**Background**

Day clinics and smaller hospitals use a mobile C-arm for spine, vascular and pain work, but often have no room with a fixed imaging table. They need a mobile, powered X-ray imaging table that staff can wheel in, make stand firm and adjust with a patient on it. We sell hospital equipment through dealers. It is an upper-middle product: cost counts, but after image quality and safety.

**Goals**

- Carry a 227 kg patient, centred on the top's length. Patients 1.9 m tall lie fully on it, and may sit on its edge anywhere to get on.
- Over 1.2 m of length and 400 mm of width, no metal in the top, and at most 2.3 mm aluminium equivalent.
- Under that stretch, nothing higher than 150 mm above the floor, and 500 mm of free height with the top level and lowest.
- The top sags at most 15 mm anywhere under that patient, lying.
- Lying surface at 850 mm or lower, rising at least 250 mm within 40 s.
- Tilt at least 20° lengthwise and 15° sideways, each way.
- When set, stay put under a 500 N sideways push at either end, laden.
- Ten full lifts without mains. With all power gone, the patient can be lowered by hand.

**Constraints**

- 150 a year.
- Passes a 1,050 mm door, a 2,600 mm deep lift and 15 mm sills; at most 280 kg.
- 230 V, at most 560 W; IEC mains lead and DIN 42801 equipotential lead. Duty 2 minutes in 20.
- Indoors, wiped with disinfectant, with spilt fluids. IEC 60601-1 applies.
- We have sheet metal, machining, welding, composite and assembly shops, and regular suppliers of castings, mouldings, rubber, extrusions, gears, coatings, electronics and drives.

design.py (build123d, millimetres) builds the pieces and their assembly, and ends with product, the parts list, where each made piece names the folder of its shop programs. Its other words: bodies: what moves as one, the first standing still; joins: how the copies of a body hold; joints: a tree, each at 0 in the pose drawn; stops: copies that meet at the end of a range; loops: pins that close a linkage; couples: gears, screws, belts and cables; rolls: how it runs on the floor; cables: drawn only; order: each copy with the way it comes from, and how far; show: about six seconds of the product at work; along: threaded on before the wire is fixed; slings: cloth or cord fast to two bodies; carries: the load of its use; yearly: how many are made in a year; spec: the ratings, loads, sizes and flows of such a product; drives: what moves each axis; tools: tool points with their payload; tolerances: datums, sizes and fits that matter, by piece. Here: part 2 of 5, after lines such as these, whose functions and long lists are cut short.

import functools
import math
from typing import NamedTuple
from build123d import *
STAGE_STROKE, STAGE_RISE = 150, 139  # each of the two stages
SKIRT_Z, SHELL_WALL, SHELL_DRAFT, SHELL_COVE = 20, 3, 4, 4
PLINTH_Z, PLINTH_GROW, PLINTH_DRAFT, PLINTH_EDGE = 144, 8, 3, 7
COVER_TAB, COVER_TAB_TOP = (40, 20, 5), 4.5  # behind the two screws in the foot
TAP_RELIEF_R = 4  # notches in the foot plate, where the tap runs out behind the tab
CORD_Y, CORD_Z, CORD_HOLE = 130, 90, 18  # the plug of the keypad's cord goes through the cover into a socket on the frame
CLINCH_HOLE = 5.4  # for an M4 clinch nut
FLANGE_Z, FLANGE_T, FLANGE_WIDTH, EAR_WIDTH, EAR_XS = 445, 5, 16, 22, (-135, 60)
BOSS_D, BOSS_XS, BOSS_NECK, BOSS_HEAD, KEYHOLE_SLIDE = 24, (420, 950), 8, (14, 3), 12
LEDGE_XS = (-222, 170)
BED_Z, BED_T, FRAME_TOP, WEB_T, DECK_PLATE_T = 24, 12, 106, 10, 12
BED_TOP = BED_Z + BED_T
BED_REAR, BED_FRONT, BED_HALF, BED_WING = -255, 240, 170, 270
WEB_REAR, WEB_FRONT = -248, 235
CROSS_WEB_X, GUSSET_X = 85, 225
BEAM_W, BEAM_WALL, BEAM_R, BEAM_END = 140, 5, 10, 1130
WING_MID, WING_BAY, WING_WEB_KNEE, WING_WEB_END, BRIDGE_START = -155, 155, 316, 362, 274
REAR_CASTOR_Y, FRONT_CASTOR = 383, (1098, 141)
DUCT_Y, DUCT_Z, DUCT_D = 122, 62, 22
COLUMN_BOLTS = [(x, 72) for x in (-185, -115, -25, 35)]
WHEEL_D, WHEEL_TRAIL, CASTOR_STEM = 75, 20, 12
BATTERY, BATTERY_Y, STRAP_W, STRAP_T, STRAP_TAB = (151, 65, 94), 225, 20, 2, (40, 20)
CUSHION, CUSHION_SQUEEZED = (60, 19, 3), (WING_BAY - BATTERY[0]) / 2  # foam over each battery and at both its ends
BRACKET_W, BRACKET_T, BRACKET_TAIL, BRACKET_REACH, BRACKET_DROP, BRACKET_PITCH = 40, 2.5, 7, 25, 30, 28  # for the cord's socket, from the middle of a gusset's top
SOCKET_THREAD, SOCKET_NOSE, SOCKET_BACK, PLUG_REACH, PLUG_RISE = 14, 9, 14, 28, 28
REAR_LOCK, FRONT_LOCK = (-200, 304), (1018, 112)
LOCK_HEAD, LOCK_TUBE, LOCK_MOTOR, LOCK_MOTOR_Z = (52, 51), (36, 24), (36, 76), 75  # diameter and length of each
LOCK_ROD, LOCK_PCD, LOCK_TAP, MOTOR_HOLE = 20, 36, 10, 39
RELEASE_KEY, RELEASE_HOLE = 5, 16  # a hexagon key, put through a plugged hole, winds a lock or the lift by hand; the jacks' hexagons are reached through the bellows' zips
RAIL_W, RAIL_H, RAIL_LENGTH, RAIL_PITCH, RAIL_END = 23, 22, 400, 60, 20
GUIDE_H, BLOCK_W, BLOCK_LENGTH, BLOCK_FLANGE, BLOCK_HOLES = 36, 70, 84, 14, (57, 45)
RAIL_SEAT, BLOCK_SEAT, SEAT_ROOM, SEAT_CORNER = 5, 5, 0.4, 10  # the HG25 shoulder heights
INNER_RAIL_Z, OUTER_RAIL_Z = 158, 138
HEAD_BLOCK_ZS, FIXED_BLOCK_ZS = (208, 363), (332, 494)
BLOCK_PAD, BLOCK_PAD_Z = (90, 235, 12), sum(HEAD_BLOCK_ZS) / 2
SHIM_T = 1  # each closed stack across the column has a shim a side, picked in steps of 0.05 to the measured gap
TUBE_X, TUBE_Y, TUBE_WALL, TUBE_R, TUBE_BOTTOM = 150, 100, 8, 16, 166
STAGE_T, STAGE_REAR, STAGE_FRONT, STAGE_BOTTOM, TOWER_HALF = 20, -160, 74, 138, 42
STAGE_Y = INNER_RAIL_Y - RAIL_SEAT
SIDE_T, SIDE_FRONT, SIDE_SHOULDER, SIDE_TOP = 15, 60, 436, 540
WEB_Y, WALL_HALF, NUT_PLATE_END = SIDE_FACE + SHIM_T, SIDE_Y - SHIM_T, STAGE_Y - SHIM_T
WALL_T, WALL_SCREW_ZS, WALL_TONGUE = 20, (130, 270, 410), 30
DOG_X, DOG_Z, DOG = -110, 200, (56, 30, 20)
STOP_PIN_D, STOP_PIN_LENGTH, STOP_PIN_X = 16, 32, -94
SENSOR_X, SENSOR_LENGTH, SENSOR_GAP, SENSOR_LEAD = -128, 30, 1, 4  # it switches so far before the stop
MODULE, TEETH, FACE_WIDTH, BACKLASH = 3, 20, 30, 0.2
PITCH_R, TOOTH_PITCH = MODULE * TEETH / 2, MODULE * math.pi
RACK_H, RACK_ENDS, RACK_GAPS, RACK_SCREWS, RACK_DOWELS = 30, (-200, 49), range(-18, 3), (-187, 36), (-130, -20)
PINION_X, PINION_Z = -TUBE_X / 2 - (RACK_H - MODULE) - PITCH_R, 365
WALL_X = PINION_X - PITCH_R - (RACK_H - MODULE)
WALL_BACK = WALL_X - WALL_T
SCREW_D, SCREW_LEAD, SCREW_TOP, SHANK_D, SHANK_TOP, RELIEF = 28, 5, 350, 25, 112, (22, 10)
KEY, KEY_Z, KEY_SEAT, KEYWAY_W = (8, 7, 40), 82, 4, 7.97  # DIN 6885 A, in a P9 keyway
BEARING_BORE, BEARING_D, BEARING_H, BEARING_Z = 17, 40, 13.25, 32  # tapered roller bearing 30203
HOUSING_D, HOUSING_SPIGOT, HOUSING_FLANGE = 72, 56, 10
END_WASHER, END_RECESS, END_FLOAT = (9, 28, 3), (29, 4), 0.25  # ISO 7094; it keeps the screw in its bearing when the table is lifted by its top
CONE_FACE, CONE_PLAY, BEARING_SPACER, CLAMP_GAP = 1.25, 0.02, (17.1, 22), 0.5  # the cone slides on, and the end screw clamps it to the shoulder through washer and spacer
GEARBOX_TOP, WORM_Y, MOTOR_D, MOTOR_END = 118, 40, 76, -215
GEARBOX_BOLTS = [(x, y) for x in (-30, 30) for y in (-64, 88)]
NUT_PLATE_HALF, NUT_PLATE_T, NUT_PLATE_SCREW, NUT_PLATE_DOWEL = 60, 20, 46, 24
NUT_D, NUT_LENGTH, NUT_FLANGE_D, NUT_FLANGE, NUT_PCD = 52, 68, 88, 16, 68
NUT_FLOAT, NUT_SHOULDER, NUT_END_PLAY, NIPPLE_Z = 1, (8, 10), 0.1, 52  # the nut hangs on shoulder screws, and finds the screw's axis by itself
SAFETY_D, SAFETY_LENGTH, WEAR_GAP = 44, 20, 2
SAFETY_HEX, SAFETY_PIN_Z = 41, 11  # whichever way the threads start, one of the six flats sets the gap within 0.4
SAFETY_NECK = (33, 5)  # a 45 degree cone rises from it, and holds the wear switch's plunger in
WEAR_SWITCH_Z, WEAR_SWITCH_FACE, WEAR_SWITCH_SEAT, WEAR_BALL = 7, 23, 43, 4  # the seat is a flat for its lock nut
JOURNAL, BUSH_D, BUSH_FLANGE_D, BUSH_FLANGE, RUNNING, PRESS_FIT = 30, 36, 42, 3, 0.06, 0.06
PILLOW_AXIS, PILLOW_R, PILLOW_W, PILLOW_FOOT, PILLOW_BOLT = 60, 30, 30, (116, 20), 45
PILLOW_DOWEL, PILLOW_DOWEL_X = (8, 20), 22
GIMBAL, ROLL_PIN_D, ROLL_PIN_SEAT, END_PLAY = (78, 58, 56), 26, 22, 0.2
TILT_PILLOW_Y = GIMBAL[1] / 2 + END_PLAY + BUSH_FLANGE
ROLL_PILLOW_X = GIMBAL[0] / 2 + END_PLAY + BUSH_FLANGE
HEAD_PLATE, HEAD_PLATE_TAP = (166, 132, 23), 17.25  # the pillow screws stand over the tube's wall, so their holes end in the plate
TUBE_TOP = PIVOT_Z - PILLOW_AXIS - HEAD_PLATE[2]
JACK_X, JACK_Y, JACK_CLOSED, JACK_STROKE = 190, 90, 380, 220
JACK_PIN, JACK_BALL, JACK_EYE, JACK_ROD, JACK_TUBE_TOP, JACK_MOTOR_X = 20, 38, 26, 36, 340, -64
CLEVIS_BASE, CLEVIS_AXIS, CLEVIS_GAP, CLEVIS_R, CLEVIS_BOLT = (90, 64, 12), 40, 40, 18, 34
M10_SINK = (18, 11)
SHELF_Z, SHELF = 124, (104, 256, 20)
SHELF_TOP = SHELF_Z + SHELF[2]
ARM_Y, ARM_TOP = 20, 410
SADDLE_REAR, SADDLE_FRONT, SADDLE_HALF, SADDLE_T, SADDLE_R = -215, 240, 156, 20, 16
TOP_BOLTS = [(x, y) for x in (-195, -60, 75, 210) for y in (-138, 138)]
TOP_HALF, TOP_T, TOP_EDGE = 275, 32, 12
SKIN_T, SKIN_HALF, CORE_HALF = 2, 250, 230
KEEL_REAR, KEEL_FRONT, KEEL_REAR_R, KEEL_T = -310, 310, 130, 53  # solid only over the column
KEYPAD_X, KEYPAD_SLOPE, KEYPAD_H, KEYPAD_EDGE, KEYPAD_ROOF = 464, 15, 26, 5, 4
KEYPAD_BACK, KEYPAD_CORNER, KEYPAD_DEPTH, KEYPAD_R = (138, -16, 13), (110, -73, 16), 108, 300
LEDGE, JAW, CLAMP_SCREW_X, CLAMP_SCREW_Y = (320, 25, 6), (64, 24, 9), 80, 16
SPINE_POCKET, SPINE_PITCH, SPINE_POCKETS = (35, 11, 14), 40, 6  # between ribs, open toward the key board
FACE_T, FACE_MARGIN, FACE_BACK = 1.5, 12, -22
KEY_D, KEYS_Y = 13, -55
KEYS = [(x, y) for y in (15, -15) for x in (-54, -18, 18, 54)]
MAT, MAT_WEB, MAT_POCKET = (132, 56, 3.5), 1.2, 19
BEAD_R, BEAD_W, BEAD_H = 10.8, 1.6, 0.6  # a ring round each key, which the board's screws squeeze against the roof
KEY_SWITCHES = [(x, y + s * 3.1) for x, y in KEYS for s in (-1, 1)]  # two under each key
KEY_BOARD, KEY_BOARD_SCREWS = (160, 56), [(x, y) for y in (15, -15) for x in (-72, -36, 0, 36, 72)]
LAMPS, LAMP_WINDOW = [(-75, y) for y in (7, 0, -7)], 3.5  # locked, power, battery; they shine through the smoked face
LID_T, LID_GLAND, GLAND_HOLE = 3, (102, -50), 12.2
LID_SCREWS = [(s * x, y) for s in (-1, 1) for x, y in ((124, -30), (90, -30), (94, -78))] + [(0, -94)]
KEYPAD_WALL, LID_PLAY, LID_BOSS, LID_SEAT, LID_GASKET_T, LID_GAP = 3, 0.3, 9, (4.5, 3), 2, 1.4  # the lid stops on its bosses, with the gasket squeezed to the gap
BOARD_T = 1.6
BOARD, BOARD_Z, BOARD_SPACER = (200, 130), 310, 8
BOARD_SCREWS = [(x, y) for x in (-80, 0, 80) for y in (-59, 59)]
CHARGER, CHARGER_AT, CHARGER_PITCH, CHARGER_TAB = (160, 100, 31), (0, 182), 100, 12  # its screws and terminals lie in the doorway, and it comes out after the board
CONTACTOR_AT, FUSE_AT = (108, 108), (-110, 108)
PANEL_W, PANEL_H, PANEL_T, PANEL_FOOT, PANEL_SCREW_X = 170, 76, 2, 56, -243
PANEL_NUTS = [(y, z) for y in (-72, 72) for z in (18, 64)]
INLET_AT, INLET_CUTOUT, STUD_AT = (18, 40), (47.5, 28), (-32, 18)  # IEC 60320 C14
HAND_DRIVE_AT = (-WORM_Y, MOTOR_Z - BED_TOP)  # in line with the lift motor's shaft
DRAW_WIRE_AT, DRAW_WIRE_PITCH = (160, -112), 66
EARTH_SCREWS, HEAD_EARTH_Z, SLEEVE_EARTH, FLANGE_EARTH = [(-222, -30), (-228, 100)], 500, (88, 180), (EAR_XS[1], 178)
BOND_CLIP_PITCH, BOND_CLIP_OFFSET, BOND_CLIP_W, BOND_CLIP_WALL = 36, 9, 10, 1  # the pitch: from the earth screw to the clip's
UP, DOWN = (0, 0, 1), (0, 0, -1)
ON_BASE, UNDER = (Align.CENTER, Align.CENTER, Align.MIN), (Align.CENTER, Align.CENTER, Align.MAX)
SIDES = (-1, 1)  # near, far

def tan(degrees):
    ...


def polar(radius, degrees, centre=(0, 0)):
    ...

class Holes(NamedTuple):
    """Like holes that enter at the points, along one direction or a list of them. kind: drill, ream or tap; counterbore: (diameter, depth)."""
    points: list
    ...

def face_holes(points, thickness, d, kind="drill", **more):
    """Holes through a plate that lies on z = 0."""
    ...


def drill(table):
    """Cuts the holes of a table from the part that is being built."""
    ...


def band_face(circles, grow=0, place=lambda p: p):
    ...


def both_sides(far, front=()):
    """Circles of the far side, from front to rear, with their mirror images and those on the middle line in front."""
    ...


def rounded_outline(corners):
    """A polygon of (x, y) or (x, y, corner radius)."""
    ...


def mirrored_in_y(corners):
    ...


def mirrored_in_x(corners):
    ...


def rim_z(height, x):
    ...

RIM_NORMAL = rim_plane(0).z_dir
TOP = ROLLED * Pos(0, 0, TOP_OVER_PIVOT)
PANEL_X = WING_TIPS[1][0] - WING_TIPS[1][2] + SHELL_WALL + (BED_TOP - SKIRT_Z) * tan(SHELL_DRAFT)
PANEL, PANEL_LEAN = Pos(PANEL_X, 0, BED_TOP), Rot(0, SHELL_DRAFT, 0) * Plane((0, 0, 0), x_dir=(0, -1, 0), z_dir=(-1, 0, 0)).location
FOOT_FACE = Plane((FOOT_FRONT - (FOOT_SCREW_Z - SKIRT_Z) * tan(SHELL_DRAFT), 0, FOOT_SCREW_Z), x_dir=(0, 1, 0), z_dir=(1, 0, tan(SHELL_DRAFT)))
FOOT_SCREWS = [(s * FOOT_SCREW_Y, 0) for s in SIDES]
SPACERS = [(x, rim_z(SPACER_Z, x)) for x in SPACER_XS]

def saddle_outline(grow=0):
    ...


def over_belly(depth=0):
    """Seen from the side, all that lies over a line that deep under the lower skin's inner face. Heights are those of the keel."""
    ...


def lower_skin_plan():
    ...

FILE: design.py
def make_lower_skin():
    with BuildPart() as skin:
        extrude(Plane.XZ * (over_belly(SKIN_T) - over_belly()), TOP_HALF, both=True)
        extrude(lower_skin_plan(), 2 * KEEL_T, both=True, mode=Mode.INTERSECT)
    return skin.part


# ======== Keypad
KEYPAD = TOP * Pos(KEYPAD_X, -TOP_HALF, LEDGE[2])
KEYPAD_FACE = Rot(KEYPAD_SLOPE, 0, 0)
KEYPAD_PLAN = [(-KEYPAD_BACK[0], *KEYPAD_BACK[1:]), (-KEYPAD_CORNER[0], *KEYPAD_CORNER[1:]), (0, KEYPAD_R - KEYPAD_DEPTH, KEYPAD_R), KEYPAD_CORNER, KEYPAD_BACK]
KEY_BOARD_TOP = -KEYPAD_ROOF - MAT[2]
JAW_TOP = -LEDGE[2] - TOP_T - 0.5
POCKET_BACK, LID_SEAT_Z = FACE_BACK + 1, LID_T + LID_GAP - KEYPAD_H


def keypad_panel(inset, back):
    with BuildSketch() as panel:
        add(band_face(KEYPAD_PLAN, -inset))
        split(bisect_by=Plane.XZ.offset(-back), keep=Keep.TOP)
        fillet(panel.vertices().group_by(Axis.Y)[-1], 3)
    return panel.sketch


def lid_opening():
    """What the seat of the lid's gasket leaves open; the seat runs round each boss."""
    with BuildSketch() as opening:
        add(keypad_panel(KEYPAD_WALL + LID_SEAT[0], POCKET_BACK - LID_SEAT[0]))
        with Locations(*LID_SCREWS):
            Circle(LID_BOSS / 2 + LID_SEAT[0] - 1, mode=Mode.SUBTRACT)
    return opening.sketch


def make_keypad_shell():
    """Hooks over the top's edge, where two set screws clamp it."""
    with BuildPart() as shell:
        extrude(KEYPAD_FACE * band_face(KEYPAD_PLAN), -KEYPAD_H)
        fillet(shell.faces().sort_by(Plane(KEYPAD_FACE).location.z_axis)[-1].edges(), KEYPAD_EDGE)
        with BuildSketch(Plane.XY.offset(-LEDGE[2])):
            with Locations((0, (LEDGE[1] - 12) / 2)):
                RectangleRounded(LEDGE[0], LEDGE[1] + 12, 6)
        extrude(amount=LEDGE[2])
        with Locations(*[(s * CLAMP_SCREW_X, -9, -LEDGE[2]) for s in SIDES]):
            Box(JAW[0], JAW[1] + 9, JAW[2] - JAW_TOP - LEDGE[2], align=(Align.CENTER, Align.MIN, Align.MAX))
        with Locations((0, 0, -LEDGE[2])):
            Box(LEDGE[0] + 2, 50, -JAW_TOP - LEDGE[2], align=(Align.CENTER, Align.MIN, Align.MAX), mode=Mode.SUBTRACT)
        extrude(KEYPAD_FACE * keypad_panel(FACE_MARGIN, FACE_BACK), FACE_T, dir=-Plane(KEYPAD_FACE).z_dir, mode=Mode.SUBTRACT)
        down = -Plane(KEYPAD_FACE).z_dir
        pocket = keypad_panel(KEYPAD_WALL, POCKET_BACK)
        extrude(KEYPAD_FACE * Pos(0, 0, -KEYPAD_ROOF) * pocket, KEYPAD_H, dir=down, mode=Mode.SUBTRACT)
        extrude(KEYPAD_FACE * Pos(0, 0, LID_SEAT_Z) * (pocket - lid_opening()), LID_SEAT[1], dir=-down)
        with Locations(KEYPAD_FACE * Pos(0, POCKET_BACK, -KEYPAD_ROOF)), GridLocations(SPINE_PITCH, 0, SPINE_POCKETS, 1):
            Box(*SPINE_POCKET, align=(Align.CENTER, Align.MIN, Align.MAX), mode=Mode.SUBTRACT)
        with Locations(*[KEYPAD_FACE * Pos(x, KEYS_Y + y, -KEYPAD_ROOF) for x, y in KEY_BOARD_SCREWS]):
            Cylinder(4, MAT[2], align=UNDER)
        with Locations(*[KEYPAD_FACE * Pos(x, y, -KEYPAD_ROOF) for x, y in LID_SCREWS]):
            Cylinder(LID_BOSS / 2, KEYPAD_H - KEYPAD_ROOF - LID_T, align=UNDER)
        drill([Holes([(KEYPAD_FACE * Pos(x, KEYS_Y + y, 0)).position for x, y in KEYS], down, KEY_D + 1, KEYPAD_ROOF + 0.01),
               Holes([(KEYPAD_FACE * Pos(x, KEYS_Y + y, 0)).position for x, y in LAMPS], down, LAMP_WINDOW, KEYPAD_ROOF + 0.01),
               Holes([(KEYPAD_FACE * Pos(x, KEYS_Y + y, KEY_BOARD_TOP)).position for x, y in KEY_BOARD_SCREWS], -down, 4, 4.6),
               Holes([(KEYPAD_FACE * Pos(x, y, LID_T - KEYPAD_H)).position for x, y in LID_SCREWS], -down, 4, 7),
               Holes([(s * CLAMP_SCREW_X, CLAMP_SCREW_Y, JAW_TOP) for s in SIDES], DOWN, 6, JAW[2])])
    return shell.part


def make_keypad_face():
    """Smoked, and bonded all over: it seals the lamps' windows."""
    with BuildPart() as face:
        with BuildSketch():
            add(keypad_panel(FACE_MARGIN + 0.3, FACE_BACK - 0.3))
            with Locations(*[(x, KEYS_Y + y) for x, y in KEYS]):
                Circle((KEY_D + 0.8) / 2, mode=Mode.SUBTRACT)
        extrude(amount=FACE_T)
    return face.part


def make_keypad_lid():
    with BuildPart() as lid:
        with BuildSketch():
            add(keypad_panel(KEYPAD_WALL + LID_PLAY, POCKET_BACK - LID_PLAY))
            with Locations(*LID_SCREWS):
                Circle(1.7, mode=Mode.SUBTRACT)
            with Locations(LID_GLAND):
                Circle(GLAND_HOLE / 2, mode=Mode.SUBTRACT)
        extrude(amount=LID_T)
    return lid.part


def make_lid_gasket():
    with BuildPart() as gasket:
        with BuildSketch():
            add(keypad_panel(KEYPAD_WALL + LID_PLAY, POCKET_BACK - LID_PLAY))
            add(lid_opening(), mode=Mode.SUBTRACT)
            with Locations(*LID_SCREWS):
                Circle(LID_BOSS / 2 + LID_PLAY, mode=Mode.SUBTRACT)
        extrude(amount=LID_GASKET_T)
    return gasket.part


KEY_HEIGHT, SWITCH_HEIGHT, KEY_PLAY = KEYPAD_ROOF + 1.5, 1.6, 0.3


def make_key_mat():
    """Each key stands on a thin web over its two switches, inside a bead that keeps out what runs down its hole."""
    bead = [(BEAD_R + s * BEAD_W * share, MAT[2] + rise) for s, share, rise in ((-1, 0.5, 0), (1, 0.5, 0), (1, 0.2, BEAD_H), (-1, 0.2, BEAD_H))]
    with BuildPart() as ring:
        revolve(turned(bead), Axis.Z)
    with BuildPart() as mat:
        with BuildSketch():
            RectangleRounded(MAT[0], MAT[1], 5)
            with Locations(*KEY_BOARD_SCREWS):
                Circle(4.3, mode=Mode.SUBTRACT)
        extrude(amount=MAT[2])
        with Locations(*[(x, y, MAT[2]) for x, y in KEYS]):
            Cone(KEY_D / 2, KEY_D / 2 - 0.2, KEY_HEIGHT, align=ON_BASE)
        fillet(mat.edges().group_by(Axis.Z)[-1], 1)
        with Locations(*KEYS):
            add(ring.part)
            Cone(MAT_POCKET / 2, MAT_POCKET / 2 - 0.5, MAT[2] - MAT_WEB, align=ON_BASE, mode=Mode.SUBTRACT)
        with Locations(*[(x, y, SWITCH_HEIGHT + KEY_PLAY) for x, y in KEY_SWITCHES]):
            Cylinder(2, MAT[2] - SWITCH_HEIGHT - KEY_PLAY, align=ON_BASE)
    return mat.part


def make_key_board():
    with BuildPart() as board:
        with BuildSketch():
            Rectangle(*KEY_BOARD)
            with Locations(*KEY_BOARD_SCREWS):
                Circle(1.6, mode=Mode.SUBTRACT)
        extrude(amount=BOARD_T)
    return board.part


# ======== Base frame
FRAME_H = FRAME_TOP - BED_TOP
WING_WEB_XS = (WING_MID - WING_BAY / 2 - WEB_T, WING_MID + WING_BAY / 2)
LOCK_SCREWS = [polar(LOCK_PCD / 2, 90 * k) for k in range(4)]
PANEL_SCREWS = [(PANEL_SCREW_X, s * 60) for s in SIDES]
DRAW_WIRE_SCREWS = [(DRAW_WIRE_AT[0] + s * DRAW_WIRE_PITCH / 2, DRAW_WIRE_AT[1]) for s in SIDES]
BED_OPENING = HOUSING_SPIGOT + 0.5
BED_PLATE_HOLES = [face_holes(GEARBOX_BOLTS, BED_T, 8, "tap"), face_holes(PANEL_SCREWS + DRAW_WIRE_SCREWS + EARTH_SCREWS, BED_T, 5, "tap")]


def make_bed_plate():
    rear, front = WING_WEB_XS[0] - 6, WING_WEB_XS[1] + WEB_T + 6
    with BuildPart() as bed:
        with BuildSketch():
            add(rounded_outline(mirrored_in_y([(BED_FRONT, BED_HALF, 5), (front, BED_HALF, 15), (front, BED_WING, 5), (rear, BED_WING, 5), (BED_REAR, BED_HALF)])))
            Circle(BED_OPENING / 2, mode=Mode.SUBTRACT)
        extrude(amount=BED_T)
        drill(BED_PLATE_HOLES)
    return bed.part


def ledge_underside(x):
    return rim_z(PLINTH_Z, x) - SHELL_WALL / RIM_NORMAL.Z


def make_side_web():
    """Takes the column's bolts; the base cover rests on its two lugs."""
    lugs = [corner for x in reversed(LEDGE_XS) for corner in
            ((x + 11, FRAME_TOP, 4), (x + 11, ledge_underside(x + 11)), (x - 11, ledge_underside(x - 11)), (x - 11, FRAME_TOP, 4))]
    with BuildPart() as web:
        with BuildSketch():
            add(rounded_outline([(WEB_REAR, BED_TOP), (WEB_FRONT, BED_TOP), (WEB_FRONT, FRAME_TOP, 5), *lugs, (WEB_REAR, FRAME_TOP, 5)]))
            with Locations(*COLUMN_BOLTS):
                Circle(6.5, mode=Mode.SUBTRACT)
        extrude(amount=WEB_T)
    return web.part


def make_cross_web():
    with BuildPart() as web:
        with BuildSketch():
            Rectangle(2 * WEB_Y, FRAME_H, align=(Align.CENTER, Align.MIN))
            with Locations(*[(y, DUCT_Z - BED_TOP) for y in (-DUCT_Y, 0, DUCT_Y)]):
                Circle(DUCT_D / 2, mode=Mode.SUBTRACT)
        extrude(amount=WEB_T)
    return web.part


GUSSET_Y, BRACKET_SCREWS = (WEB_Y + BEAM_W / 2) / 2, [(0, s * BRACKET_PITCH / 2) for s in SIDES]
BEAM_GUSSET_HOLES = [Holes([(CORD_Y + y - GUSSET_Y, FRAME_H, WEB_T / 2) for _, y in BRACKET_SCREWS], (0, -1, 0), 4, 8, "tap", blind=True)]


def make_beam_gusset():
    with BuildPart() as gusset:
        with BuildSketch():
            Rectangle(WEB_Y - BEAM_W / 2, FRAME_H, align=(Align.CENTER, Align.MIN))
            with Locations((CORD_Y - GUSSET_Y, FRAME_H - 22)):
                Circle(DUCT_D / 2, mode=Mode.SUBTRACT)
        extrude(amount=WEB_T)
        drill(BEAM_GUSSET_HOLES)
    return gusset.part


def make_socket_bracket():
    """Holds the cord's socket just behind the base cover, and takes the cord's pull into the frame."""
    inside = BRACKET_REACH - BRACKET_T
    with BuildPart() as bracket:
        with BuildSketch(Plane.XZ):
            add(rounded_outline([(-BRACKET_TAIL, 0), (inside, 0, BRACKET_T), (inside, -BRACKET_DROP), (BRACKET_REACH, -BRACKET_DROP), (BRACKET_REACH, BRACKET_T, 2 * BRACKET_T), (-BRACKET_TAIL, BRACKET_T)]))
        extrude(amount=BRACKET_W / 2, both=True)
        drill([face_holes(BRACKET_SCREWS, BRACKET_T, 4.5), Holes([(BRACKET_REACH, 0, CORD_Z - FRAME_TOP)], (-1, 0, 0), SOCKET_THREAD + 0.2, BRACKET_T)])
    return bracket.part


BEAM_START = CROSS_WEB_X + WEB_T
BEAM_HOLES = [Holes([(x + KEYHOLE_SLIDE, 0, FRAME_H / 2) for x in BOSS_XS], DOWN, BOSS_HEAD[0] + 2, BEAM_WALL),
              Holes([(FRONT_LOCK[0], s * BEAM_W / 2, LOCK_MOTOR_Z - BED_TOP - FRAME_H / 2) for s in SIDES], [(0, -s, 0) for s in SIDES], MOTOR_HOLE, BEAM_WALL)]
KEYHOLES, KEYHOLE_SLOT = [(x + KEYHOLE_SLIDE / 2 - 1, 0) for x in BOSS_XS], (KEYHOLE_SLIDE + BOSS_NECK + 2.6, BOSS_NECK + 0.6)


def make_beam():
    """The motors of the front locks reach into it through its sides."""
    with BuildPart() as beam:
        with BuildSketch(Plane.YZ.offset(BEAM_START)):
            RectangleRounded(BEAM_W, FRAME_H, BEAM_R)
            RectangleRounded(BEAM_W - 2 * BEAM_WALL, FRAME_H - 2 * BEAM_WALL, BEAM_R - BEAM_WALL, mode=Mode.SUBTRACT)
        extrude(amount=BEAM_END - BEAM_START)
        with BuildSketch(Plane.XY.offset(FRAME_H / 2)):
            with Locations(*KEYHOLES):
                SlotOverall(*KEYHOLE_SLOT)
        extrude(amount=-BEAM_WALL, mode=Mode.SUBTRACT)
        drill(BEAM_HOLES)
    return beam.part


FOOT_PLATE_HOLES = [face_holes([(0, s * FRONT_CASTOR[1]) for s in SIDES], DECK_PLATE_T, CASTOR_STEM, "tap"),
                    face_holes([(FRONT_LOCK[0] - FRONT_CASTOR[0] + x, s * FRONT_LOCK[1] + y) for s in SIDES for x, y in LOCK_SCREWS], DECK_PLATE_T, 6.6)]


TAB_FACE = FOOT_FACE.offset(-SHELL_WALL - 0.15 - COVER_TAB[2])  # its corners bear on the crown of the foot's wall
COVER_TAB_HOLES = [face_holes(FOOT_SCREWS, COVER_TAB[2], 4, "tap")]


def make_foot_plate():
    nose = TAB_FACE.from_local_coords((0, COVER_TAB_TOP)).X - FRONT_CASTOR[0]
    with BuildPart() as plate:
        with BuildSketch():
            add(band_face(both_sides([(0, FRONT_CASTOR[1], 46), (FRONT_LOCK[0] - FRONT_CASTOR[0] - 6, FRONT_LOCK[1] - 8, 28)])))
            Rectangle(nose, COVER_TAB[0], align=(Align.MIN, Align.CENTER))
            with Locations(*[(nose, y) for y, _ in FOOT_SCREWS]):
                Circle(TAP_RELIEF_R, mode=Mode.SUBTRACT)
        extrude(amount=DECK_PLATE_T)
        drill(FOOT_PLATE_HOLES)
    return plate.part


def make_cover_tab():
    with BuildPart() as tab:
        with BuildSketch():
            with Locations((0, COVER_TAB_TOP)):
                RectangleRounded(*COVER_TAB[:2], 2, align=(Align.CENTER, Align.MAX))
        extrude(amount=COVER_TAB[2])
        drill(COVER_TAB_HOLES)
    return tab.part


STRAP_Z = BED_TOP + BATTERY[2] + CUSHION_SQUEEZED
WING_WEB_HOLES = [Holes([(BATTERY_Y, STRAP_Z, WEB_T / 2)], (0, -1, 0), 5, 11, "tap", blind=True)]


def make_wing_web():
    """Carries a castor bridge, and on its lug one end of a battery strap. The floor lock's key goes through its hole."""
    start, lug = WEB_Y + WEB_T, STRAP_W / 2
    with BuildPart() as web:
        with BuildSketch():
            add(rounded_outline([(start, BED_TOP), (WING_WEB_KNEE, BED_TOP), (WING_WEB_END, FRAME_TOP - 30), (WING_WEB_END, FRAME_TOP), (BATTERY_Y + lug, FRAME_TOP, 4),
                                 (BATTERY_Y + lug, STRAP_Z), (BATTERY_Y - lug, STRAP_Z), (BATTERY_Y - lug, FRAME_TOP, 4), (start, FRAME_TOP)]))
            with Locations((REAR_LOCK[1], LOCK_MOTOR_Z)):
                Circle(RELEASE_HOLE / 2, mode=Mode.SUBTRACT)
        extrude(amount=WEB_T)
        drill(WING_WEB_HOLES)
    return web.part


CASTOR_BRIDGE_HOLES = [face_holes([(0, 0)], DECK_PLATE_T, CASTOR_STEM, "tap"),
                       face_holes([(REAR_LOCK[0] - WING_MID + x, REAR_LOCK[1] - REAR_CASTOR_Y + y) for x, y in LOCK_SCREWS], DECK_PLATE_T, 6.6)]


def make_castor_bridge():
    """Carries a castor and a floor lock; the near one lies the other way up."""
    half = WING_BAY / 2 + WEB_T
    with BuildPart() as bridge:
        extrude(rounded_outline(mirrored_in_x([(half, BRIDGE_START - REAR_CASTOR_Y, 3), (half, WING_WEB_END - REAR_CASTOR_Y, 8), (28, 34, 20)])), DECK_PLATE_T, dir=UP)
        drill(CASTOR_BRIDGE_HOLES)
    return bridge.part


STRAP_PITCH, STRAP_INSIDE = WING_BAY + WEB_T, BATTERY[1] / 2 + 0.4


def strap_bar():
    with BuildSketch() as bar:
        RectangleRounded(STRAP_PITCH + 16, STRAP_W, 4)
        with GridLocations(STRAP_PITCH, 0, 2, 1):
            Circle(2.75, mode=Mode.SUBTRACT)
    return bar.sketch


def make_battery_strap():
    """Presses a foam cushion on the battery, and holds its sides with two tabs."""
    outside = STRAP_INSIDE + STRAP_T
    with BuildPart() as strap:
        extrude(strap_bar(), STRAP_T)
        with BuildSketch(Plane.YZ):
            add(rounded_outline(mirrored_in_x([(outside, STRAP_T, 2 * STRAP_T), (outside, -STRAP_TAB[1]), (STRAP_INSIDE, -STRAP_TAB[1]), (STRAP_INSIDE, 0, STRAP_T)])))
        extrude(amount=STRAP_TAB[0] / 2, both=True)
    return strap.part


def make_service_panel():
    """An angle for the mains inlet, the equipotential stud, the way to the lift's hand drive and the screws of the base covers; its corner is the origin."""
    angle = 90 - SHELL_DRAFT
    outer_top = polar(PANEL_H, angle)
    with BuildPart() as panel:
        with BuildSketch(Plane.XZ):
            add(rounded_outline([(0, 0, 2 * PANEL_T), (PANEL_FOOT, 0), (PANEL_FOOT, PANEL_T), (PANEL_T / tan(angle / 2), PANEL_T, PANEL_T), polar(PANEL_T, -SHELL_DRAFT, outer_top), outer_top]))
        extrude(amount=PANEL_W / 2, both=True)
        with BuildSketch(Plane(PANEL_LEAN)):
            with Locations(INLET_AT):
                Rectangle(*INLET_CUTOUT)
            with Locations(STUD_AT):
                Circle(3.2)
            with Locations(HAND_DRIVE_AT):
                Circle(RELEASE_HOLE / 2)
            with Locations(*PANEL_NUTS):
                Circle(CLINCH_HOLE / 2)
        extrude(amount=-PANEL_T, mode=Mode.SUBTRACT)
        drill([face_holes([(x - PANEL_X, y) for x, y in PANEL_SCREWS], PANEL_T, 5.5)])
    return panel.part


# ======== Fixed column
BLOCK_PATTERN = [(a * BLOCK_HOLES[0] / 2, b * BLOCK_HOLES[1] / 2) for a in SIDES for b in SIDES]
FIXED_BLOCK_SCREWS = [(x, z + dz) for z in FIXED_BLOCK_ZS for x, dz in BLOCK_PATTERN]
WALL_SCREWS = [(WALL_X - WALL_T / 2, z) for z in WALL_SCREW_ZS]
STOP_REACH = DOG[1] / 2 + STOP_PIN_D / 2
STOP_PINS = [(STOP_PIN_X, DOG_Z - STOP_REACH), (STOP_PIN_X, DOG_Z + STAGE_STROKE + STOP_REACH)]
SENSORS = [(SENSOR_X, DOG_Z - DOG[1] / 2 + SENSOR_LEAD), (SENSOR_X, DOG_Z + STAGE_STROKE + DOG[1] / 2 - SENSOR_LEAD)]
CLIP_POINTS = [(-190, 340), (10, 420)]
SIDE_PLATE_HOLES = [face_holes(COLUMN_BOLTS, SIDE_T, 12, "tap"), face_holes(FIXED_BLOCK_SCREWS + WALL_SCREWS, SIDE_T, 9), face_holes(STOP_PINS, SIDE_T, STOP_PIN_D, "ream"),
                    face_holes(SENSORS, SIDE_T, 8, "tap", fine=1), face_holes(SPACERS + CLIP_POINTS, SIDE_T, 5, "tap")]


def guide_seat(width, start, stop):
    """The groove for a rail or two blocks, drawn in x and z: its shoulder in front, its room behind."""
    front, rear = width / 2, -width / 2 - SEAT_ROOM
    return rounded_outline([(x, z, SEAT_CORNER) for x, z in ((front, start), (front, stop), (rear, stop), (rear, start))])


def side_plate_seat():
    return guide_seat(BLOCK_W, FIXED_BLOCK_ZS[0] - BLOCK_LENGTH / 2 - SEAT_CORNER, SIDE_TOP + 25)


def side_plate(side):
    with BuildPart() as plate:
        extrude(rounded_outline([(WALL_BACK, BED_TOP), (SIDE_FRONT, BED_TOP), (SIDE_FRONT, SIDE_SHOULDER - 40, 10), (TOWER_HALF, SIDE_SHOULDER, 10), (TOWER_HALF, SIDE_TOP, 4),
                                 (-TOWER_HALF, SIDE_TOP, 4), (-TOWER_HALF, SIDE_SHOULDER, 6), (WALL_BACK, SIDE_SHOULDER, 4)]), SIDE_T, dir=UP)
        extrude(Pos(0, 0, SIDE_T - BLOCK_SEAT if side > 0 else 0) * side_plate_seat(), BLOCK_SEAT, dir=UP, mode=Mode.SUBTRACT)
        drill(SIDE_PLATE_HOLES)
    return plate.part


def make_near_side_plate():
    return side_plate(-1)


def make_far_side_plate():
    return side_plate(1)


def shim(holes, d, margin):
    """A strip round a row of holes, drawn in x and z."""
    (x0, x1), (z0, z1) = ((min(values), max(values)) for values in zip(*holes))
    with BuildPart() as strip:
        with BuildSketch():
            with Locations(((x0 + x1) / 2, (z0 + z1) / 2)):
                RectangleRounded(x1 - x0 + 2 * margin[0], z1 - z0 + 2 * margin[1], 2)
            with Locations(*holes):
                Circle(d / 2, mode=Mode.SUBTRACT)
        extrude(amount=SHIM_T)
    return strip.part


def make_web_shim():
    return shim(COLUMN_BOLTS, 14, (20, 30))

def make_wall_shim():
    return shim(WALL_SCREWS, 9, (WALL_T / 2, 20))


WALL_TOP = PINION_Z - RACK_ENDS[0]
CHARGER_SCREWS = [(CHARGER_AT[0] + s * CHARGER_PITCH / 2, CHARGER_AT[1] + (CHARGER[1] + CHARGER_TAB) / 2) for s in SIDES]
UNIT_SCREWS = [(y, z + 32) for y, z in (CONTACTOR_AT, FUSE_AT)]
BOARD_POSTS = [(x, BOARD_Z + y) for x, y in BOARD_SCREWS]
REAR_WALL_HOLES = [face_holes([(0, PINION_Z - z) for z in RACK_SCREWS], WALL_T, 8, "tap"),
                   Holes([(0, PINION_Z - z, WALL_T) for z in RACK_DOWELS], DOWN, 8, 10, "ream", blind=True),
                   Holes([(y, z, 0) for y, z in CHARGER_SCREWS + UNIT_SCREWS], UP, 4, 10, "tap", blind=True),
                   Holes([(y, z, 0) for y, z in BOARD_POSTS], UP, 3, 10, "tap", blind=True),
                   *[Holes([(s * WALL_HALF, z, WALL_T / 2) for z in WALL_SCREW_ZS], (-s, 0, 0), 8, 20, "tap", blind=True) for s in SIDES]]


def rear_wall_outline(half=WALL_HALF):
    left, right, arch = WORM_Y - MOTOR_D / 2 - 6, WORM_Y + MOTOR_D / 2 + 6, GEARBOX_TOP + 8
    with BuildSketch() as outline:
        add(rounded_outline([(-half, BED_TOP), (left, BED_TOP), (left, arch, 20), (right, arch, 20), (right, BED_TOP), (half, BED_TOP), (half, SIDE_SHOULDER),
                             (WALL_TONGUE, SIDE_SHOULDER, 20), (WALL_TONGUE, WALL_TOP, 8), (-WALL_TONGUE, WALL_TOP, 8), (-WALL_TONGUE, SIDE_SHOULDER, 20), (-half, SIDE_SHOULDER)]))
        with Locations(*[(s * (DUCT_Y - 12), DUCT_Z) for s in SIDES]):
            Circle(DUCT_D / 2, mode=Mode.SUBTRACT)
    return outline.sketch


def make_rear_wall():
    """Ties the side plates, and carries the fixed rack in front and the electrics behind."""
    with BuildPart() as wall:
        extrude(rear_wall_outline(), WALL_T, dir=UP)
        drill(REAR_WALL_HOLES)
    return wall.part


# ======== Stroke doubler
RACK_BACK = MODULE - RACK_H
RACK_HOLES = [Holes([(MODULE, 0, z) for z in RACK_SCREWS], (-1, 0, 0), 9, RACK_H, counterbore=(14, 10)),
              Holes([(RACK_BACK, 0, z) for z in RACK_DOWELS], (1, 0, 0), 8, 14, "ream", blind=True)]


def make_rack():
    """x = 0 is the pitch line."""
    def half_gap(x):
        return TOOTH_PITCH / 4 + BACKLASH / 2 + x * tan(20)
    with BuildPart() as rack:
        with Locations((RACK_BACK, 0, RACK_ENDS[0])):
            Box(RACK_H, FACE_WIDTH, RACK_ENDS[1] - RACK_ENDS[0], align=(Align.MIN, Align.CENTER, Align.MIN))
        with BuildSketch(Plane.XZ):
            with Locations(*[(0, k * TOOTH_PITCH) for k in RACK_GAPS]):
                Polygon(*[(x, s * half_gap(x)) for x, s in ((-1.25 * MODULE, -1), (MODULE, -1), (MODULE, 1), (-1.25 * MODULE, 1))], align=None)
        extrude(amount=FACE_WIDTH, both=True, mode=Mode.SUBTRACT)
        drill(RACK_HOLES)
    return rack.part


def make_pinion():
    base_r, root_r, tip_r = PITCH_R * math.cos(math.radians(20)), PITCH_R - 1.25 * MODULE, PITCH_R + MODULE

    def half_tooth(r):
        pressure = math.acos(min(base_r / r, 1))
        return math.degrees((TOOTH_PITCH / 2 - BACKLASH) / (2 * PITCH_R) + tan(20) - math.radians(20) - math.tan(pressure) + pressure)
    radii = [base_r + (tip_r - base_r) * (k / 5) ** 1.5 for k in range(6)]
    with BuildPart() as pinion:
        with BuildSketch():
            with BuildLine():
                for k in range(TEETH):
                    mid, step, foot = k * 360 / TEETH, 360 / TEETH, half_tooth(base_r)
                    for s in SIDES:
                        Line(polar(root_r, mid + s * foot), polar(base_r, mid + s * foot))
                        Spline(*[polar(r, mid + s * half_tooth(r)) for r in radii])
                    ThreePointArc(*[polar(tip_r, mid + s * half_tooth(tip_r)) for s in (-1, 0, 1)])
                    ThreePointArc(*[polar(root_r, mid + a) for a in (foot, step / 2, step - foot)])
            make_face()
        extrude(amount=FACE_WIDTH)
        Cylinder(BUSH_D / 2, FACE_WIDTH, align=ON_BASE, mode=Mode.SUBTRACT)
        chamfer([e for e in pinion.edges().filter_by(GeomType.CIRCLE) if e.radius < root_r - 1], 0.5)
    return pinion.part


def turned(profile):
    """The half section (radius, z) of a turned piece."""
    with BuildSketch(Plane.XZ) as section:
        with BuildLine():
            Polyline(*profile, close=True)
        make_face()
    return section.sketch


BUSH_BORE = JOURNAL + 0.08


def make_bush():
    """Oil-impregnated. Pressed into the pillow blocks and the pinion, where its bore closes to size; z = 0 is the flange's seat."""
    bore, seat, flange = BUSH_BORE / 2, (BUSH_D + PRESS_FIT) / 2, BUSH_FLANGE_D / 2
    with BuildPart() as bush:
        revolve(turned([(bore + 0.5, -BUSH_FLANGE), (flange, -BUSH_FLANGE), (flange, 0), (seat, 0), (seat, PILLOW_W - 1.5), (seat - 0.5, PILLOW_W - 0.5),
                        (bore + 0.5, PILLOW_W - 0.5), (bore, PILLOW_W - 1), (bore, 0.5 - BUSH_FLANGE)]), Axis.Z)
    return bush.part


def clip_pin_profile(d, head_d, grip, groove_d, groove_w):
    """A pin with a head under z = 0 and a clip's groove at the end of its grip."""
    r, end = (d - RUNNING) / 2, grip + groove_w + 4
    return [(0, -4), (head_d / 2 - 0.5, -4), (head_d / 2, -3.5), (head_d / 2, 0), (r, 0), (r, grip), (groove_d / 2, grip), (groove_d / 2, grip + groove_w),
            (r, grip + groove_w), (r, end - 1), (r - 1, end), (0, end)]


AXLE_GRIP, CIRCLIP = 2 * (STAGE_Y + STAGE_T) + 0.5, (28.6, 1.5)  # DIN 471 for a 30 shaft


def make_pinion_axle():
    with BuildPart() as axle:
        revolve(turned(clip_pin_profile(JOURNAL, BUSH_D, AXLE_GRIP, CIRCLIP[0], CIRCLIP[1] + 0.1)), Axis.Z)
    return axle.part


AXLE_SPACER = (38, 3.5)  # tube


def axle_spacer(length):
    with BuildPart() as spacer:
        Cylinder(AXLE_SPACER[0] / 2, length, align=ON_BASE)
        Cylinder(AXLE_SPACER[0] / 2 - AXLE_SPACER[1], length, align=ON_BASE, mode=Mode.SUBTRACT)
    return spacer.part


def make_long_spacer():
    return axle_spacer(STAGE_Y - FACE_WIDTH / 2 - 0.5)


def make_short_spacer():
    return axle_spacer(STAGE_Y - FACE_WIDTH / 2 - BUSH_FLANGE - 0.5)


# ======== Middle stage and lift screw
RAIL_HOLES = [RAIL_END + k * RAIL_PITCH for k in range(7)]
STAGE_TOP, NUT_PLATE_MID = INNER_RAIL_Z + RAIL_LENGTH, STAGE_BOTTOM + NUT_PLATE_T / 2
DOG_SCREWS = [(DOG_X + s * 14, DOG_Z) for s in SIDES]
STAGE_PLATE_HOLES = [face_holes([(0, start + z) for start in (INNER_RAIL_Z, OUTER_RAIL_Z) for z in RAIL_HOLES], STAGE_T, 6, "tap"), face_holes(DOG_SCREWS, STAGE_T, 8, "tap"),
                     face_holes([(s * NUT_PLATE_SCREW, NUT_PLATE_MID) for s in SIDES], STAGE_T, 11), face_holes([(s * NUT_PLATE_DOWEL, NUT_PLATE_MID) for s in SIDES], STAGE_T, 10, "ream"),
                     Holes([(x, FLANGE_Z, STAGE_T / 2) for x in EAR_XS], (0, -1, 0), 6, 17, "tap", blind=True)]


def rail_seat():
    """The groove for a rail, which runs out past both ends of the plate."""
    return guide_seat(RAIL_W, STAGE_BOTTOM - 30, STAGE_TOP + 25)


def make_stage_plate():
    bottom = STAGE_BOTTOM - 6
    with BuildPart() as plate:
        with BuildSketch():
            add(rounded_outline([(STAGE_REAR + 20, bottom, 10), (STAGE_FRONT, bottom, 8), (STAGE_FRONT, FLANGE_Z, 3), (TOWER_HALF, FLANGE_Z, 6), (TOWER_HALF, STAGE_TOP, 8),
                                 (-TOWER_HALF, STAGE_TOP, 8), (-TOWER_HALF, FLANGE_Z, 20), (STAGE_REAR - 8, FLANGE_Z, 8), (STAGE_REAR - 8, PINION_Z - 40, 30)]))
            with Locations((PINION_X, PINION_Z)):
                Circle(JOURNAL / 2, mode=Mode.SUBTRACT)
        extrude(amount=STAGE_T)
        for z in (0, STAGE_T - RAIL_SEAT):
            extrude(Pos(0, 0, z) * rail_seat(), RAIL_SEAT, dir=UP, mode=Mode.SUBTRACT)
        drill(STAGE_PLATE_HOLES)
    return plate.part


STOP_DOG_HOLES = [face_holes([(x - DOG_X, 0) for x, _ in DOG_SCREWS], DOG[2], 9, counterbore=(14, 9))]


def make_stop_dog():
    """Meets the stop pins, and is seen by the limit sensors just before."""
    with BuildPart() as dog:
        Box(*DOG, align=ON_BASE)
        drill(STOP_DOG_HOLES)
    return dog.part


NUT_SCREWS = [polar(NUT_PCD / 2, 45 + 90 * k) for k in range(4)]
NUT_PLATE_HOLES = [face_holes(NUT_SCREWS, NUT_PLATE_T, 6, "tap"),
                   *[Holes([(a * NUT_PLATE_SCREW, s * NUT_PLATE_END, NUT_PLATE_T / 2) for a in SIDES], (0, -s, 0), 10, 23, "tap", blind=True) for s in SIDES],
                   *[Holes([(a * NUT_PLATE_DOWEL, s * NUT_PLATE_END, NUT_PLATE_T / 2) for a in SIDES], (0, -s, 0), 10, 22, "ream", blind=True) for s in SIDES]]
NUT_SEAT_D = NUT_D + 3 * NUT_FLOAT


def make_nut_plate():
    with BuildPart() as plate:
        with BuildSketch():
            RectangleRounded(2 * NUT_PLATE_HALF, 2 * NUT_PLATE_END, 3)
            Circle(NUT_SEAT_D / 2, mode=Mode.SUBTRACT)
        extrude(amount=NUT_PLATE_T)
        drill(NUT_PLATE_HOLES)
    return plate.part


def make_nut_plate_shim():
    return shim([(s * x, NUT_PLATE_MID) for s in SIDES for x in (NUT_PLATE_DOWEL, NUT_PLATE_SCREW)], 11, (NUT_PLATE_HALF - NUT_PLATE_SCREW, NUT_PLATE_T / 2))


NUT_Z, NUT_RECESS = STAGE_BOTTOM - NUT_FLANGE, SAFETY_LENGTH + WEAR_GAP
SAFETY_FLAT = SAFETY_HEX / 2  # the set screw is locked a quarter turn off a flat, so that the safety nut is keyed but slides; drawn touching
FLANGE_HOLE_DEPTH = (NUT_FLANGE_D - SAFETY_D) / 2 + 1
LIFT_NUT_HOLES = [Holes([(x, y, 0) for x, y in NUT_SCREWS], UP, NUT_SHOULDER[0] + 2 * NUT_FLOAT, NUT_FLANGE, counterbore=(16, NUT_FLANGE - NUT_SHOULDER[1] + NUT_END_PLAY)),
                  Holes([(-NUT_FLANGE_D / 2, 0, SAFETY_PIN_Z)], (1, 0, 0), 6, FLANGE_HOLE_DEPTH, "tap"),
                  Holes([(WEAR_SWITCH_SEAT, 0, WEAR_SWITCH_Z)], (-1, 0, 0), 8, FLANGE_HOLE_DEPTH, "tap", fine=1),
                  Holes([(NUT_D / 2, 0, NIPPLE_Z)], (-1, 0, 0), 6, (NUT_D - SCREW_D + SCREW_LEAD) / 2 + 1, "tap")]


def make_lift_nut():
    body, flange, recess, bore = NUT_D / 2, NUT_FLANGE_D / 2, SAFETY_D / 2 + 0.25, SCREW_D / 2
    with BuildPart() as nut:
        revolve(turned([(recess + 0.5, 0), (flange - 0.5, 0), (flange, 0.5), (flange, NUT_FLANGE), (body, NUT_FLANGE), (body, NUT_LENGTH - 1), (body - 1, NUT_LENGTH),
                        (bore, NUT_LENGTH), (bore, NUT_RECESS), (recess, NUT_RECESS), (recess, 0.5)]), Axis.Z)
        split(bisect_by=Plane.YZ.offset(WEAR_SWITCH_SEAT), keep=Keep.BOTTOM)
        drill(LIFT_NUT_HOLES)
    return nut.part


def safety_flats():
    return Rot(0, 0, 30) * hexagon(SAFETY_HEX)


SAFETY_CONE_TOP = SAFETY_NECK[1] + (SAFETY_D - SAFETY_NECK[0]) / 2
WEAR_BALL_X = SAFETY_NECK[0] / 2 + WEAR_SWITCH_Z - SAFETY_NECK[1] + WEAR_BALL / math.sqrt(2)  # its middle, as it lies on the cone


def make_safety_nut():
    """Runs unloaded inside the lift nut, and takes the load if that wears through. As the gap closes its cone rises, and lets the wear switch's plunger out by as much.
    The switch is screwed in one turn past its click, so it opens at 1 mm of wear; that, a loose switch or a broken core bars lifting."""
    r, neck = SAFETY_D / 2, SAFETY_NECK[0] / 2
    with BuildPart() as nut:
        revolve(turned([(SCREW_D / 2, 0), (neck, 0), (neck, SAFETY_NECK[1]), (r, SAFETY_CONE_TOP), (r, SAFETY_LENGTH - 0.5), (r - 0.5, SAFETY_LENGTH), (SCREW_D / 2, SAFETY_LENGTH)]), Axis.Z)
        extrude(safety_flats(), SAFETY_LENGTH, mode=Mode.INTERSECT)
    return nut.part


WASHER_TOP = BED_Z + END_RECESS[1] - END_FLOAT
SCREW_FOOT, SCREW_SHOULDER, THREAD_START = WASHER_TOP + CLAMP_GAP, BEARING_Z + BEARING_H, SHANK_TOP + RELIEF[1]
END_SCREW_HOLE = Holes([(0, 0, SCREW_FOOT)], UP, 8, 12, "tap", blind=True)


def make_lift_screw():
    tip, shank, neck, r = (BEARING_BORE - CONE_PLAY) / 2, SHANK_D / 2 - 0.02, RELIEF[0] / 2, SCREW_D / 2
    with BuildPart() as screw:
        revolve(turned([(0, SCREW_FOOT), (tip - 1, SCREW_FOOT), (tip, SCREW_FOOT + 1), (tip, SCREW_SHOULDER), (shank - 0.5, SCREW_SHOULDER), (shank, SCREW_SHOULDER + 0.5),
                        (shank, SHANK_TOP), (neck, SHANK_TOP), (neck, THREAD_START), (r, THREAD_START), (r, SCREW_TOP - 3), (r - 3, SCREW_TOP), (0, SCREW_TOP)]), Axis.Z)
        with BuildSketch(Plane.YZ.offset(SHANK_D / 2 - KEY_SEAT)):
            with Locations((0, KEY_Z)):
                SlotOverall(KEY[2], KEYWAY_W, rotation=90)
        extrude(amount=KEY_SEAT, mode=Mode.SUBTRACT)
        drill([END_SCREW_HOLE])
    return screw.part


def make_bearing_spacer():
    """Stands proud of the screw's foot, so that the end screw clamps the cone."""
    (bore, r), length = (d / 2 for d in BEARING_SPACER), BEARING_Z + CONE_FACE - WASHER_TOP
    with BuildPart() as spacer:
        revolve(turned([(bore, 0), (r - 0.3, 0), (r, 0.3), (r, length - 0.3), (r - 0.3, length), (bore + 0.3, length), (bore, length - 0.3)]), Axis.Z)
    return spacer.part


HOUSING_BORE = BEARING_SPACER[1] + 1


def make_bearing_housing():
    """Sits in the bed plate and pilots the gearbox, which holds it down; the bearing's cup is pressed in."""
    bore, recess, ceiling = HOUSING_BORE / 2, END_RECESS[0] / 2, BED_Z + END_RECESS[1]
    spigot, flange, seat, top = HOUSING_SPIGOT / 2, HOUSING_D / 2, BEARING_D / 2 - 0.02, BED_TOP + HOUSING_FLANGE
    with BuildPart() as housing:
        revolve(turned([(bore, ceiling), (recess, ceiling), (recess, BED_Z), (spigot - 1, BED_Z), (spigot, BED_Z + 1), (spigot, BED_TOP), (flange, BED_TOP), (flange, top - 1), (flange - 1, top),
                        (seat + 0.5, top), (seat, top - 0.5), (seat, BEARING_Z), (seat - 3, BEARING_Z), (seat - 3, BEARING_Z - 1), (bore, BEARING_Z - 1)]), Axis.Z)
    return housing.part


# ======== Head stage
HEAD_BLOCK_SCREWS = [(x, z + dz) for z in HEAD_BLOCK_ZS for x, dz in BLOCK_PATTERN]
HEAD_TUBE_HOLES = [*[Holes([(x, s * TUBE_Y / 2, z) for x, z in HEAD_BLOCK_SCREWS], (0, -s, 0), 6, TUBE_WALL, "tap") for s in SIDES],
                   Holes([(-TUBE_X / 2, 0, PINION_Z + z) for z in RACK_SCREWS], (1, 0, 0), 8, TUBE_WALL, "tap"),
                   Holes([(-TUBE_X / 2, 0, PINION_Z + z) for z in RACK_DOWELS], (1, 0, 0), 8, TUBE_WALL, "ream"),
                   Holes([(TUBE_X / 2, 0, HEAD_EARTH_Z)], (-1, 0, 0), 5, TUBE_WALL, "tap")]


def make_head_tube():
    with BuildPart() as tube:
        with BuildSketch(Plane.XY.offset(TUBE_BOTTOM)):
            RectangleRounded(TUBE_X, TUBE_Y, TUBE_R)
            RectangleRounded(TUBE_X - 2 * TUBE_WALL, TUBE_Y - 2 * TUBE_WALL, TUBE_R - TUBE_WALL, mode=Mode.SUBTRACT)
        extrude(amount=TUBE_TOP - TUBE_BOTTOM)
        drill(HEAD_TUBE_HOLES)
    return tube.part


BLOCK_PAD_HOLES = [Holes([(x, z - BLOCK_PAD_Z, BLOCK_PAD[2] - BLOCK_SEAT) for x, z in HEAD_BLOCK_SCREWS], DOWN, 6, BLOCK_PAD[2] - BLOCK_SEAT, "tap")]


def block_pad_seat():
    return guide_seat(BLOCK_W, -BLOCK_PAD[1] / 2 - 25, BLOCK_PAD[1] / 2 + 25)


def make_block_pad():
    """Welded on the head tube, then grooved; the screws' threads run on into the tube."""
    with BuildPart() as pad:
        with BuildSketch():
            RectangleRounded(*BLOCK_PAD[:2], 4)
        extrude(amount=BLOCK_PAD[2])
        extrude(Pos(0, 0, BLOCK_PAD[2]) * block_pad_seat(), BLOCK_SEAT, dir=DOWN, mode=Mode.SUBTRACT)
        drill(BLOCK_PAD_HOLES)
    return pad.part


def dowel_holes(points, z, along):
    """For the dowels that set the pillow blocks in line."""
    return Holes([(x, y, z) for x, y in points], along, PILLOW_DOWEL[0], PILLOW_DOWEL[1] / 2 + 2, "ream", blind=True)


TILT_PILLOW_BOLTS, TILT_PILLOW_DOWELS = ([(a * x, s * (TILT_PILLOW_Y + PILLOW_W / 2)) for s in SIDES for a in SIDES] for x in (PILLOW_BOLT, PILLOW_DOWEL_X))
HEAD_EARTH, SADDLE_EARTH = (-72, -30), (-102, -30)  # close behind the gimbal, away from the jacks
HEAD_CLIP, SADDLE_CLIP = ((x, y + BOND_CLIP_PITCH) for x, y in (HEAD_EARTH, SADDLE_EARTH))
HEAD_PLATE_HOLES = [Holes([(x, y, HEAD_PLATE[2]) for x, y in TILT_PILLOW_BOLTS], DOWN, 10, HEAD_PLATE_TAP, "tap", blind=True),
                    Holes([(x, y, HEAD_PLATE[2]) for x, y in (HEAD_EARTH, HEAD_CLIP)], DOWN, 5, 11, "tap", blind=True),
                    dowel_holes(TILT_PILLOW_DOWELS, HEAD_PLATE[2], DOWN)]


def make_head_plate():
    with BuildPart() as plate:
        with BuildSketch():
            RectangleRounded(*HEAD_PLATE[:2], 10)
            Circle(20, mode=Mode.SUBTRACT)
        extrude(amount=HEAD_PLATE[2])
        drill(HEAD_PLATE_HOLES)
    return plate.part


def make_jack_arm():
    face, tip = TUBE_X / 2, JACK_X + SHELF[0] / 2 - 6
    with BuildPart() as arm:
        extrude(rounded_outline([(face, TUBE_BOTTOM + 6), (JACK_X - SHELF[0] / 2 - 20, SHELF_TOP, 20), (tip, SHELF_TOP), (tip, SHELF_TOP + 30, 10), (face + 16, ARM_TOP, 8), (face, ARM_TOP)]), WEB_T, dir=UP)
    return arm.part


CLEVIS_BOLTS = [(a * CLEVIS_BOLT, s * JACK_Y) for s in SIDES for a in SIDES]
JACK_SHELF_HOLES = [Holes([(x, y, 0) for x, y in CLEVIS_BOLTS], UP, 11, SHELF[2], counterbore=M10_SINK),
                    Holes([(DRAW_WIRE_AT[0] - JACK_X, DRAW_WIRE_AT[1], 0)], UP, 4, 9, "tap", blind=True)]


def make_jack_shelf():
    with BuildPart() as shelf:
        with BuildSketch():
            RectangleRounded(*SHELF[:2], 8)
        extrude(amount=SHELF[2])
        drill(JACK_SHELF_HOLES)
    return shelf.part


# ======== Gimbal
def clevis_outline():
    half, foot = CLEVIS_BASE[0] / 2, CLEVIS_BASE[2]
    with BuildSketch() as outline:
        add(rounded_outline(mirrored_in_x([(half, 0), (half, foot), (CLEVIS_R, foot, 9), (CLEVIS_R, CLEVIS_AXIS)])))
        with Locations((0, CLEVIS_AXIS)):
            Circle(CLEVIS_R)
    return outline.sketch


CLEVIS_HOLES = [Holes([(0, -CLEVIS_BASE[1] / 2, CLEVIS_AXIS)], (0, 1, 0), JACK_PIN, CLEVIS_BASE[1], "ream"), Holes([(s * CLEVIS_BOLT, 0, 0) for s in SIDES], UP, 10, CLEVIS_BASE[2], "tap")]


def make_clevis():
    with BuildPart() as clevis:
        extrude(Plane.XZ * clevis_outline(), CLEVIS_BASE[1] / 2, both=True)
        with Locations((0, 0, CLEVIS_BASE[2])):
            Box(CLEVIS_BASE[0], CLEVIS_GAP, 2 * CLEVIS_AXIS, align=ON_BASE, mode=Mode.SUBTRACT)
        drill(CLEVIS_HOLES)
    return clevis.part


JACK_PIN_GRIP, JACK_CLIP = CLEVIS_BASE[1] + 0.3, (19, 1.2)  # DIN 471 for a 20 shaft


def make_jack_pin():
    with BuildPart() as pin:
        revolve(turned(clip_pin_profile(JACK_PIN, JACK_PIN + 5, JACK_PIN_GRIP, JACK_CLIP[0], JACK_CLIP[1] + 0.1)), Axis.Z)
    return pin.part


def pillow_outline():
    half, foot = PILLOW_FOOT[0] / 2, PILLOW_FOOT[1] - PILLOW_AXIS
    with BuildSketch() as outline:
        add(rounded_outline(mirrored_in_x([(half, -PILLOW_AXIS), (half, foot, 3), (PILLOW_R, foot, 6.5), (PILLOW_R, 0)])))
        Circle(PILLOW_R)
    return outline.sketch


PILLOW_HOLES = [Holes([(s * PILLOW_BOLT, -PILLOW_AXIS, PILLOW_W / 2) for s in SIDES], (0, 1, 0), 11, PILLOW_FOOT[1]),
                dowel_holes([(s * PILLOW_DOWEL_X, -PILLOW_AXIS) for s in SIDES], PILLOW_W / 2, (0, 1, 0))]


def make_pillow_block():
    with BuildPart() as block:
        extrude(pillow_outline(), PILLOW_W, dir=UP)
        Cylinder(BUSH_D / 2, PILLOW_W, align=ON_BASE, mode=Mode.SUBTRACT)
        chamfer(block.faces().sort_by(Axis.Z)[0].inner_wires()[0].edges(), 0.5)
        drill(PILLOW_HOLES)
    return block.part


GIMBAL_HOLES = [Holes([(0, 0, GIMBAL[2] / 2)], DOWN, 8, (GIMBAL[2] - JOURNAL) / 2 + 1, "tap")]


def make_gimbal_block():
    with BuildPart() as block:
        Box(*GIMBAL)
        Cylinder(JOURNAL / 2, GIMBAL[1], rotation=(90, 0, 0), mode=Mode.SUBTRACT)
        Cylinder(ROLL_PIN_D / 2, GIMBAL[0], rotation=(0, 90, 0), mode=Mode.SUBTRACT)
        chamfer(block.edges().filter_by(GeomType.CIRCLE), 0.5)
        drill(GIMBAL_HOLES)
    return block.part


TILT_PIN_HALF, PIN_FLAT = TILT_PILLOW_Y + PILLOW_W + 1, (14, 13.5)  # the flat's width, and its distance from the axis


def make_tilt_pin():
    r = (JOURNAL - RUNNING) / 2
    with BuildPart() as pin:
        Cylinder(r, 2 * TILT_PIN_HALF)
        chamfer(pin.edges().filter_by(GeomType.CIRCLE), 1)
        with Locations((PIN_FLAT[1], 0, 0)):
            Box(5, JOURNAL, PIN_FLAT[0], align=(Align.MIN, Align.CENTER, Align.CENTER), mode=Mode.SUBTRACT)
    return pin.part


ROLL_PIN_LENGTH = ROLL_PIN_SEAT + BUSH_FLANGE + PILLOW_W + 1


def make_roll_pin():
    """Pressed into the gimbal block up to its shoulder."""
    seat, journal = (ROLL_PIN_D + PRESS_FIT) / 2, (JOURNAL - RUNNING) / 2
    with BuildPart() as pin:
        revolve(turned([(0, 0), (seat - 1, 0), (seat, 2), (seat, ROLL_PIN_SEAT), (journal, ROLL_PIN_SEAT), (journal, ROLL_PIN_LENGTH - 1),
                        (journal - 1, ROLL_PIN_LENGTH), (0, ROLL_PIN_LENGTH)]), Axis.Z)
    return pin.part


ROLL_PILLOW_BOLTS, ROLL_PILLOW_DOWELS = ([(a * (ROLL_PILLOW_X + PILLOW_W / 2), s * y) for a in SIDES for s in SIDES] for y in (PILLOW_BOLT, PILLOW_DOWEL_X))
UPPER_CLEVIS_BOLTS = [(JACK_X + x, y) for x, y in CLEVIS_BOLTS]
SADDLE_HOLES = [face_holes(ROLL_PILLOW_BOLTS, SADDLE_T, 10, "tap"), face_holes(UPPER_CLEVIS_BOLTS, SADDLE_T, 11, counterbore=M10_SINK), face_holes(TOP_BOLTS, SADDLE_T, 11),
                face_holes([SADDLE_EARTH, SADDLE_CLIP], SADDLE_T, 5, "tap"), dowel_holes(ROLL_PILLOW_DOWELS, 0, UP)]


def make_saddle():
    with BuildPart() as saddle:
        with BuildSketch():
            add(saddle_outline())
            Circle(32, mode=Mode.SUBTRACT)
            with Locations((-150, 0)):
                RectangleRounded(76, 170, 20, mode=Mode.SUBTRACT)
        extrude(amount=SADDLE_T)
        drill(SADDLE_HOLES)
    return saddle.part


def make_control_board():
    with BuildPart() as board:
        with BuildSketch():
            Rectangle(*BOARD)
            with Locations(*BOARD_SCREWS):
                Circle(1.6, mode=Mode.SUBTRACT)
        extrude(amount=BOARD_T)
    return board.part


# ======== Bought parts
def hexagon(across_flats):
    with BuildSketch() as outline:
        RegularPolygon(across_flats / 2, 6, major_radius=False)
    return outline.sketch


def make_cap_screw(d, length):
    """ISO 4762"""
    head, key = {3: (5.5, 2.5), 4: (7, 3), 5: (8.5, 4), 6: (10, 5), 8: (13, 6), 10: (16, 8), 12: (18, 10)}[d]
    with BuildPart() as screw:
        Cylinder(head / 2, d, align=ON_BASE)
        Cylinder(d / 2, length, align=UNDER)
        extrude(Pos(0, 0, 0.45 * d) * hexagon(key), d, mode=Mode.SUBTRACT)
    return screw.part
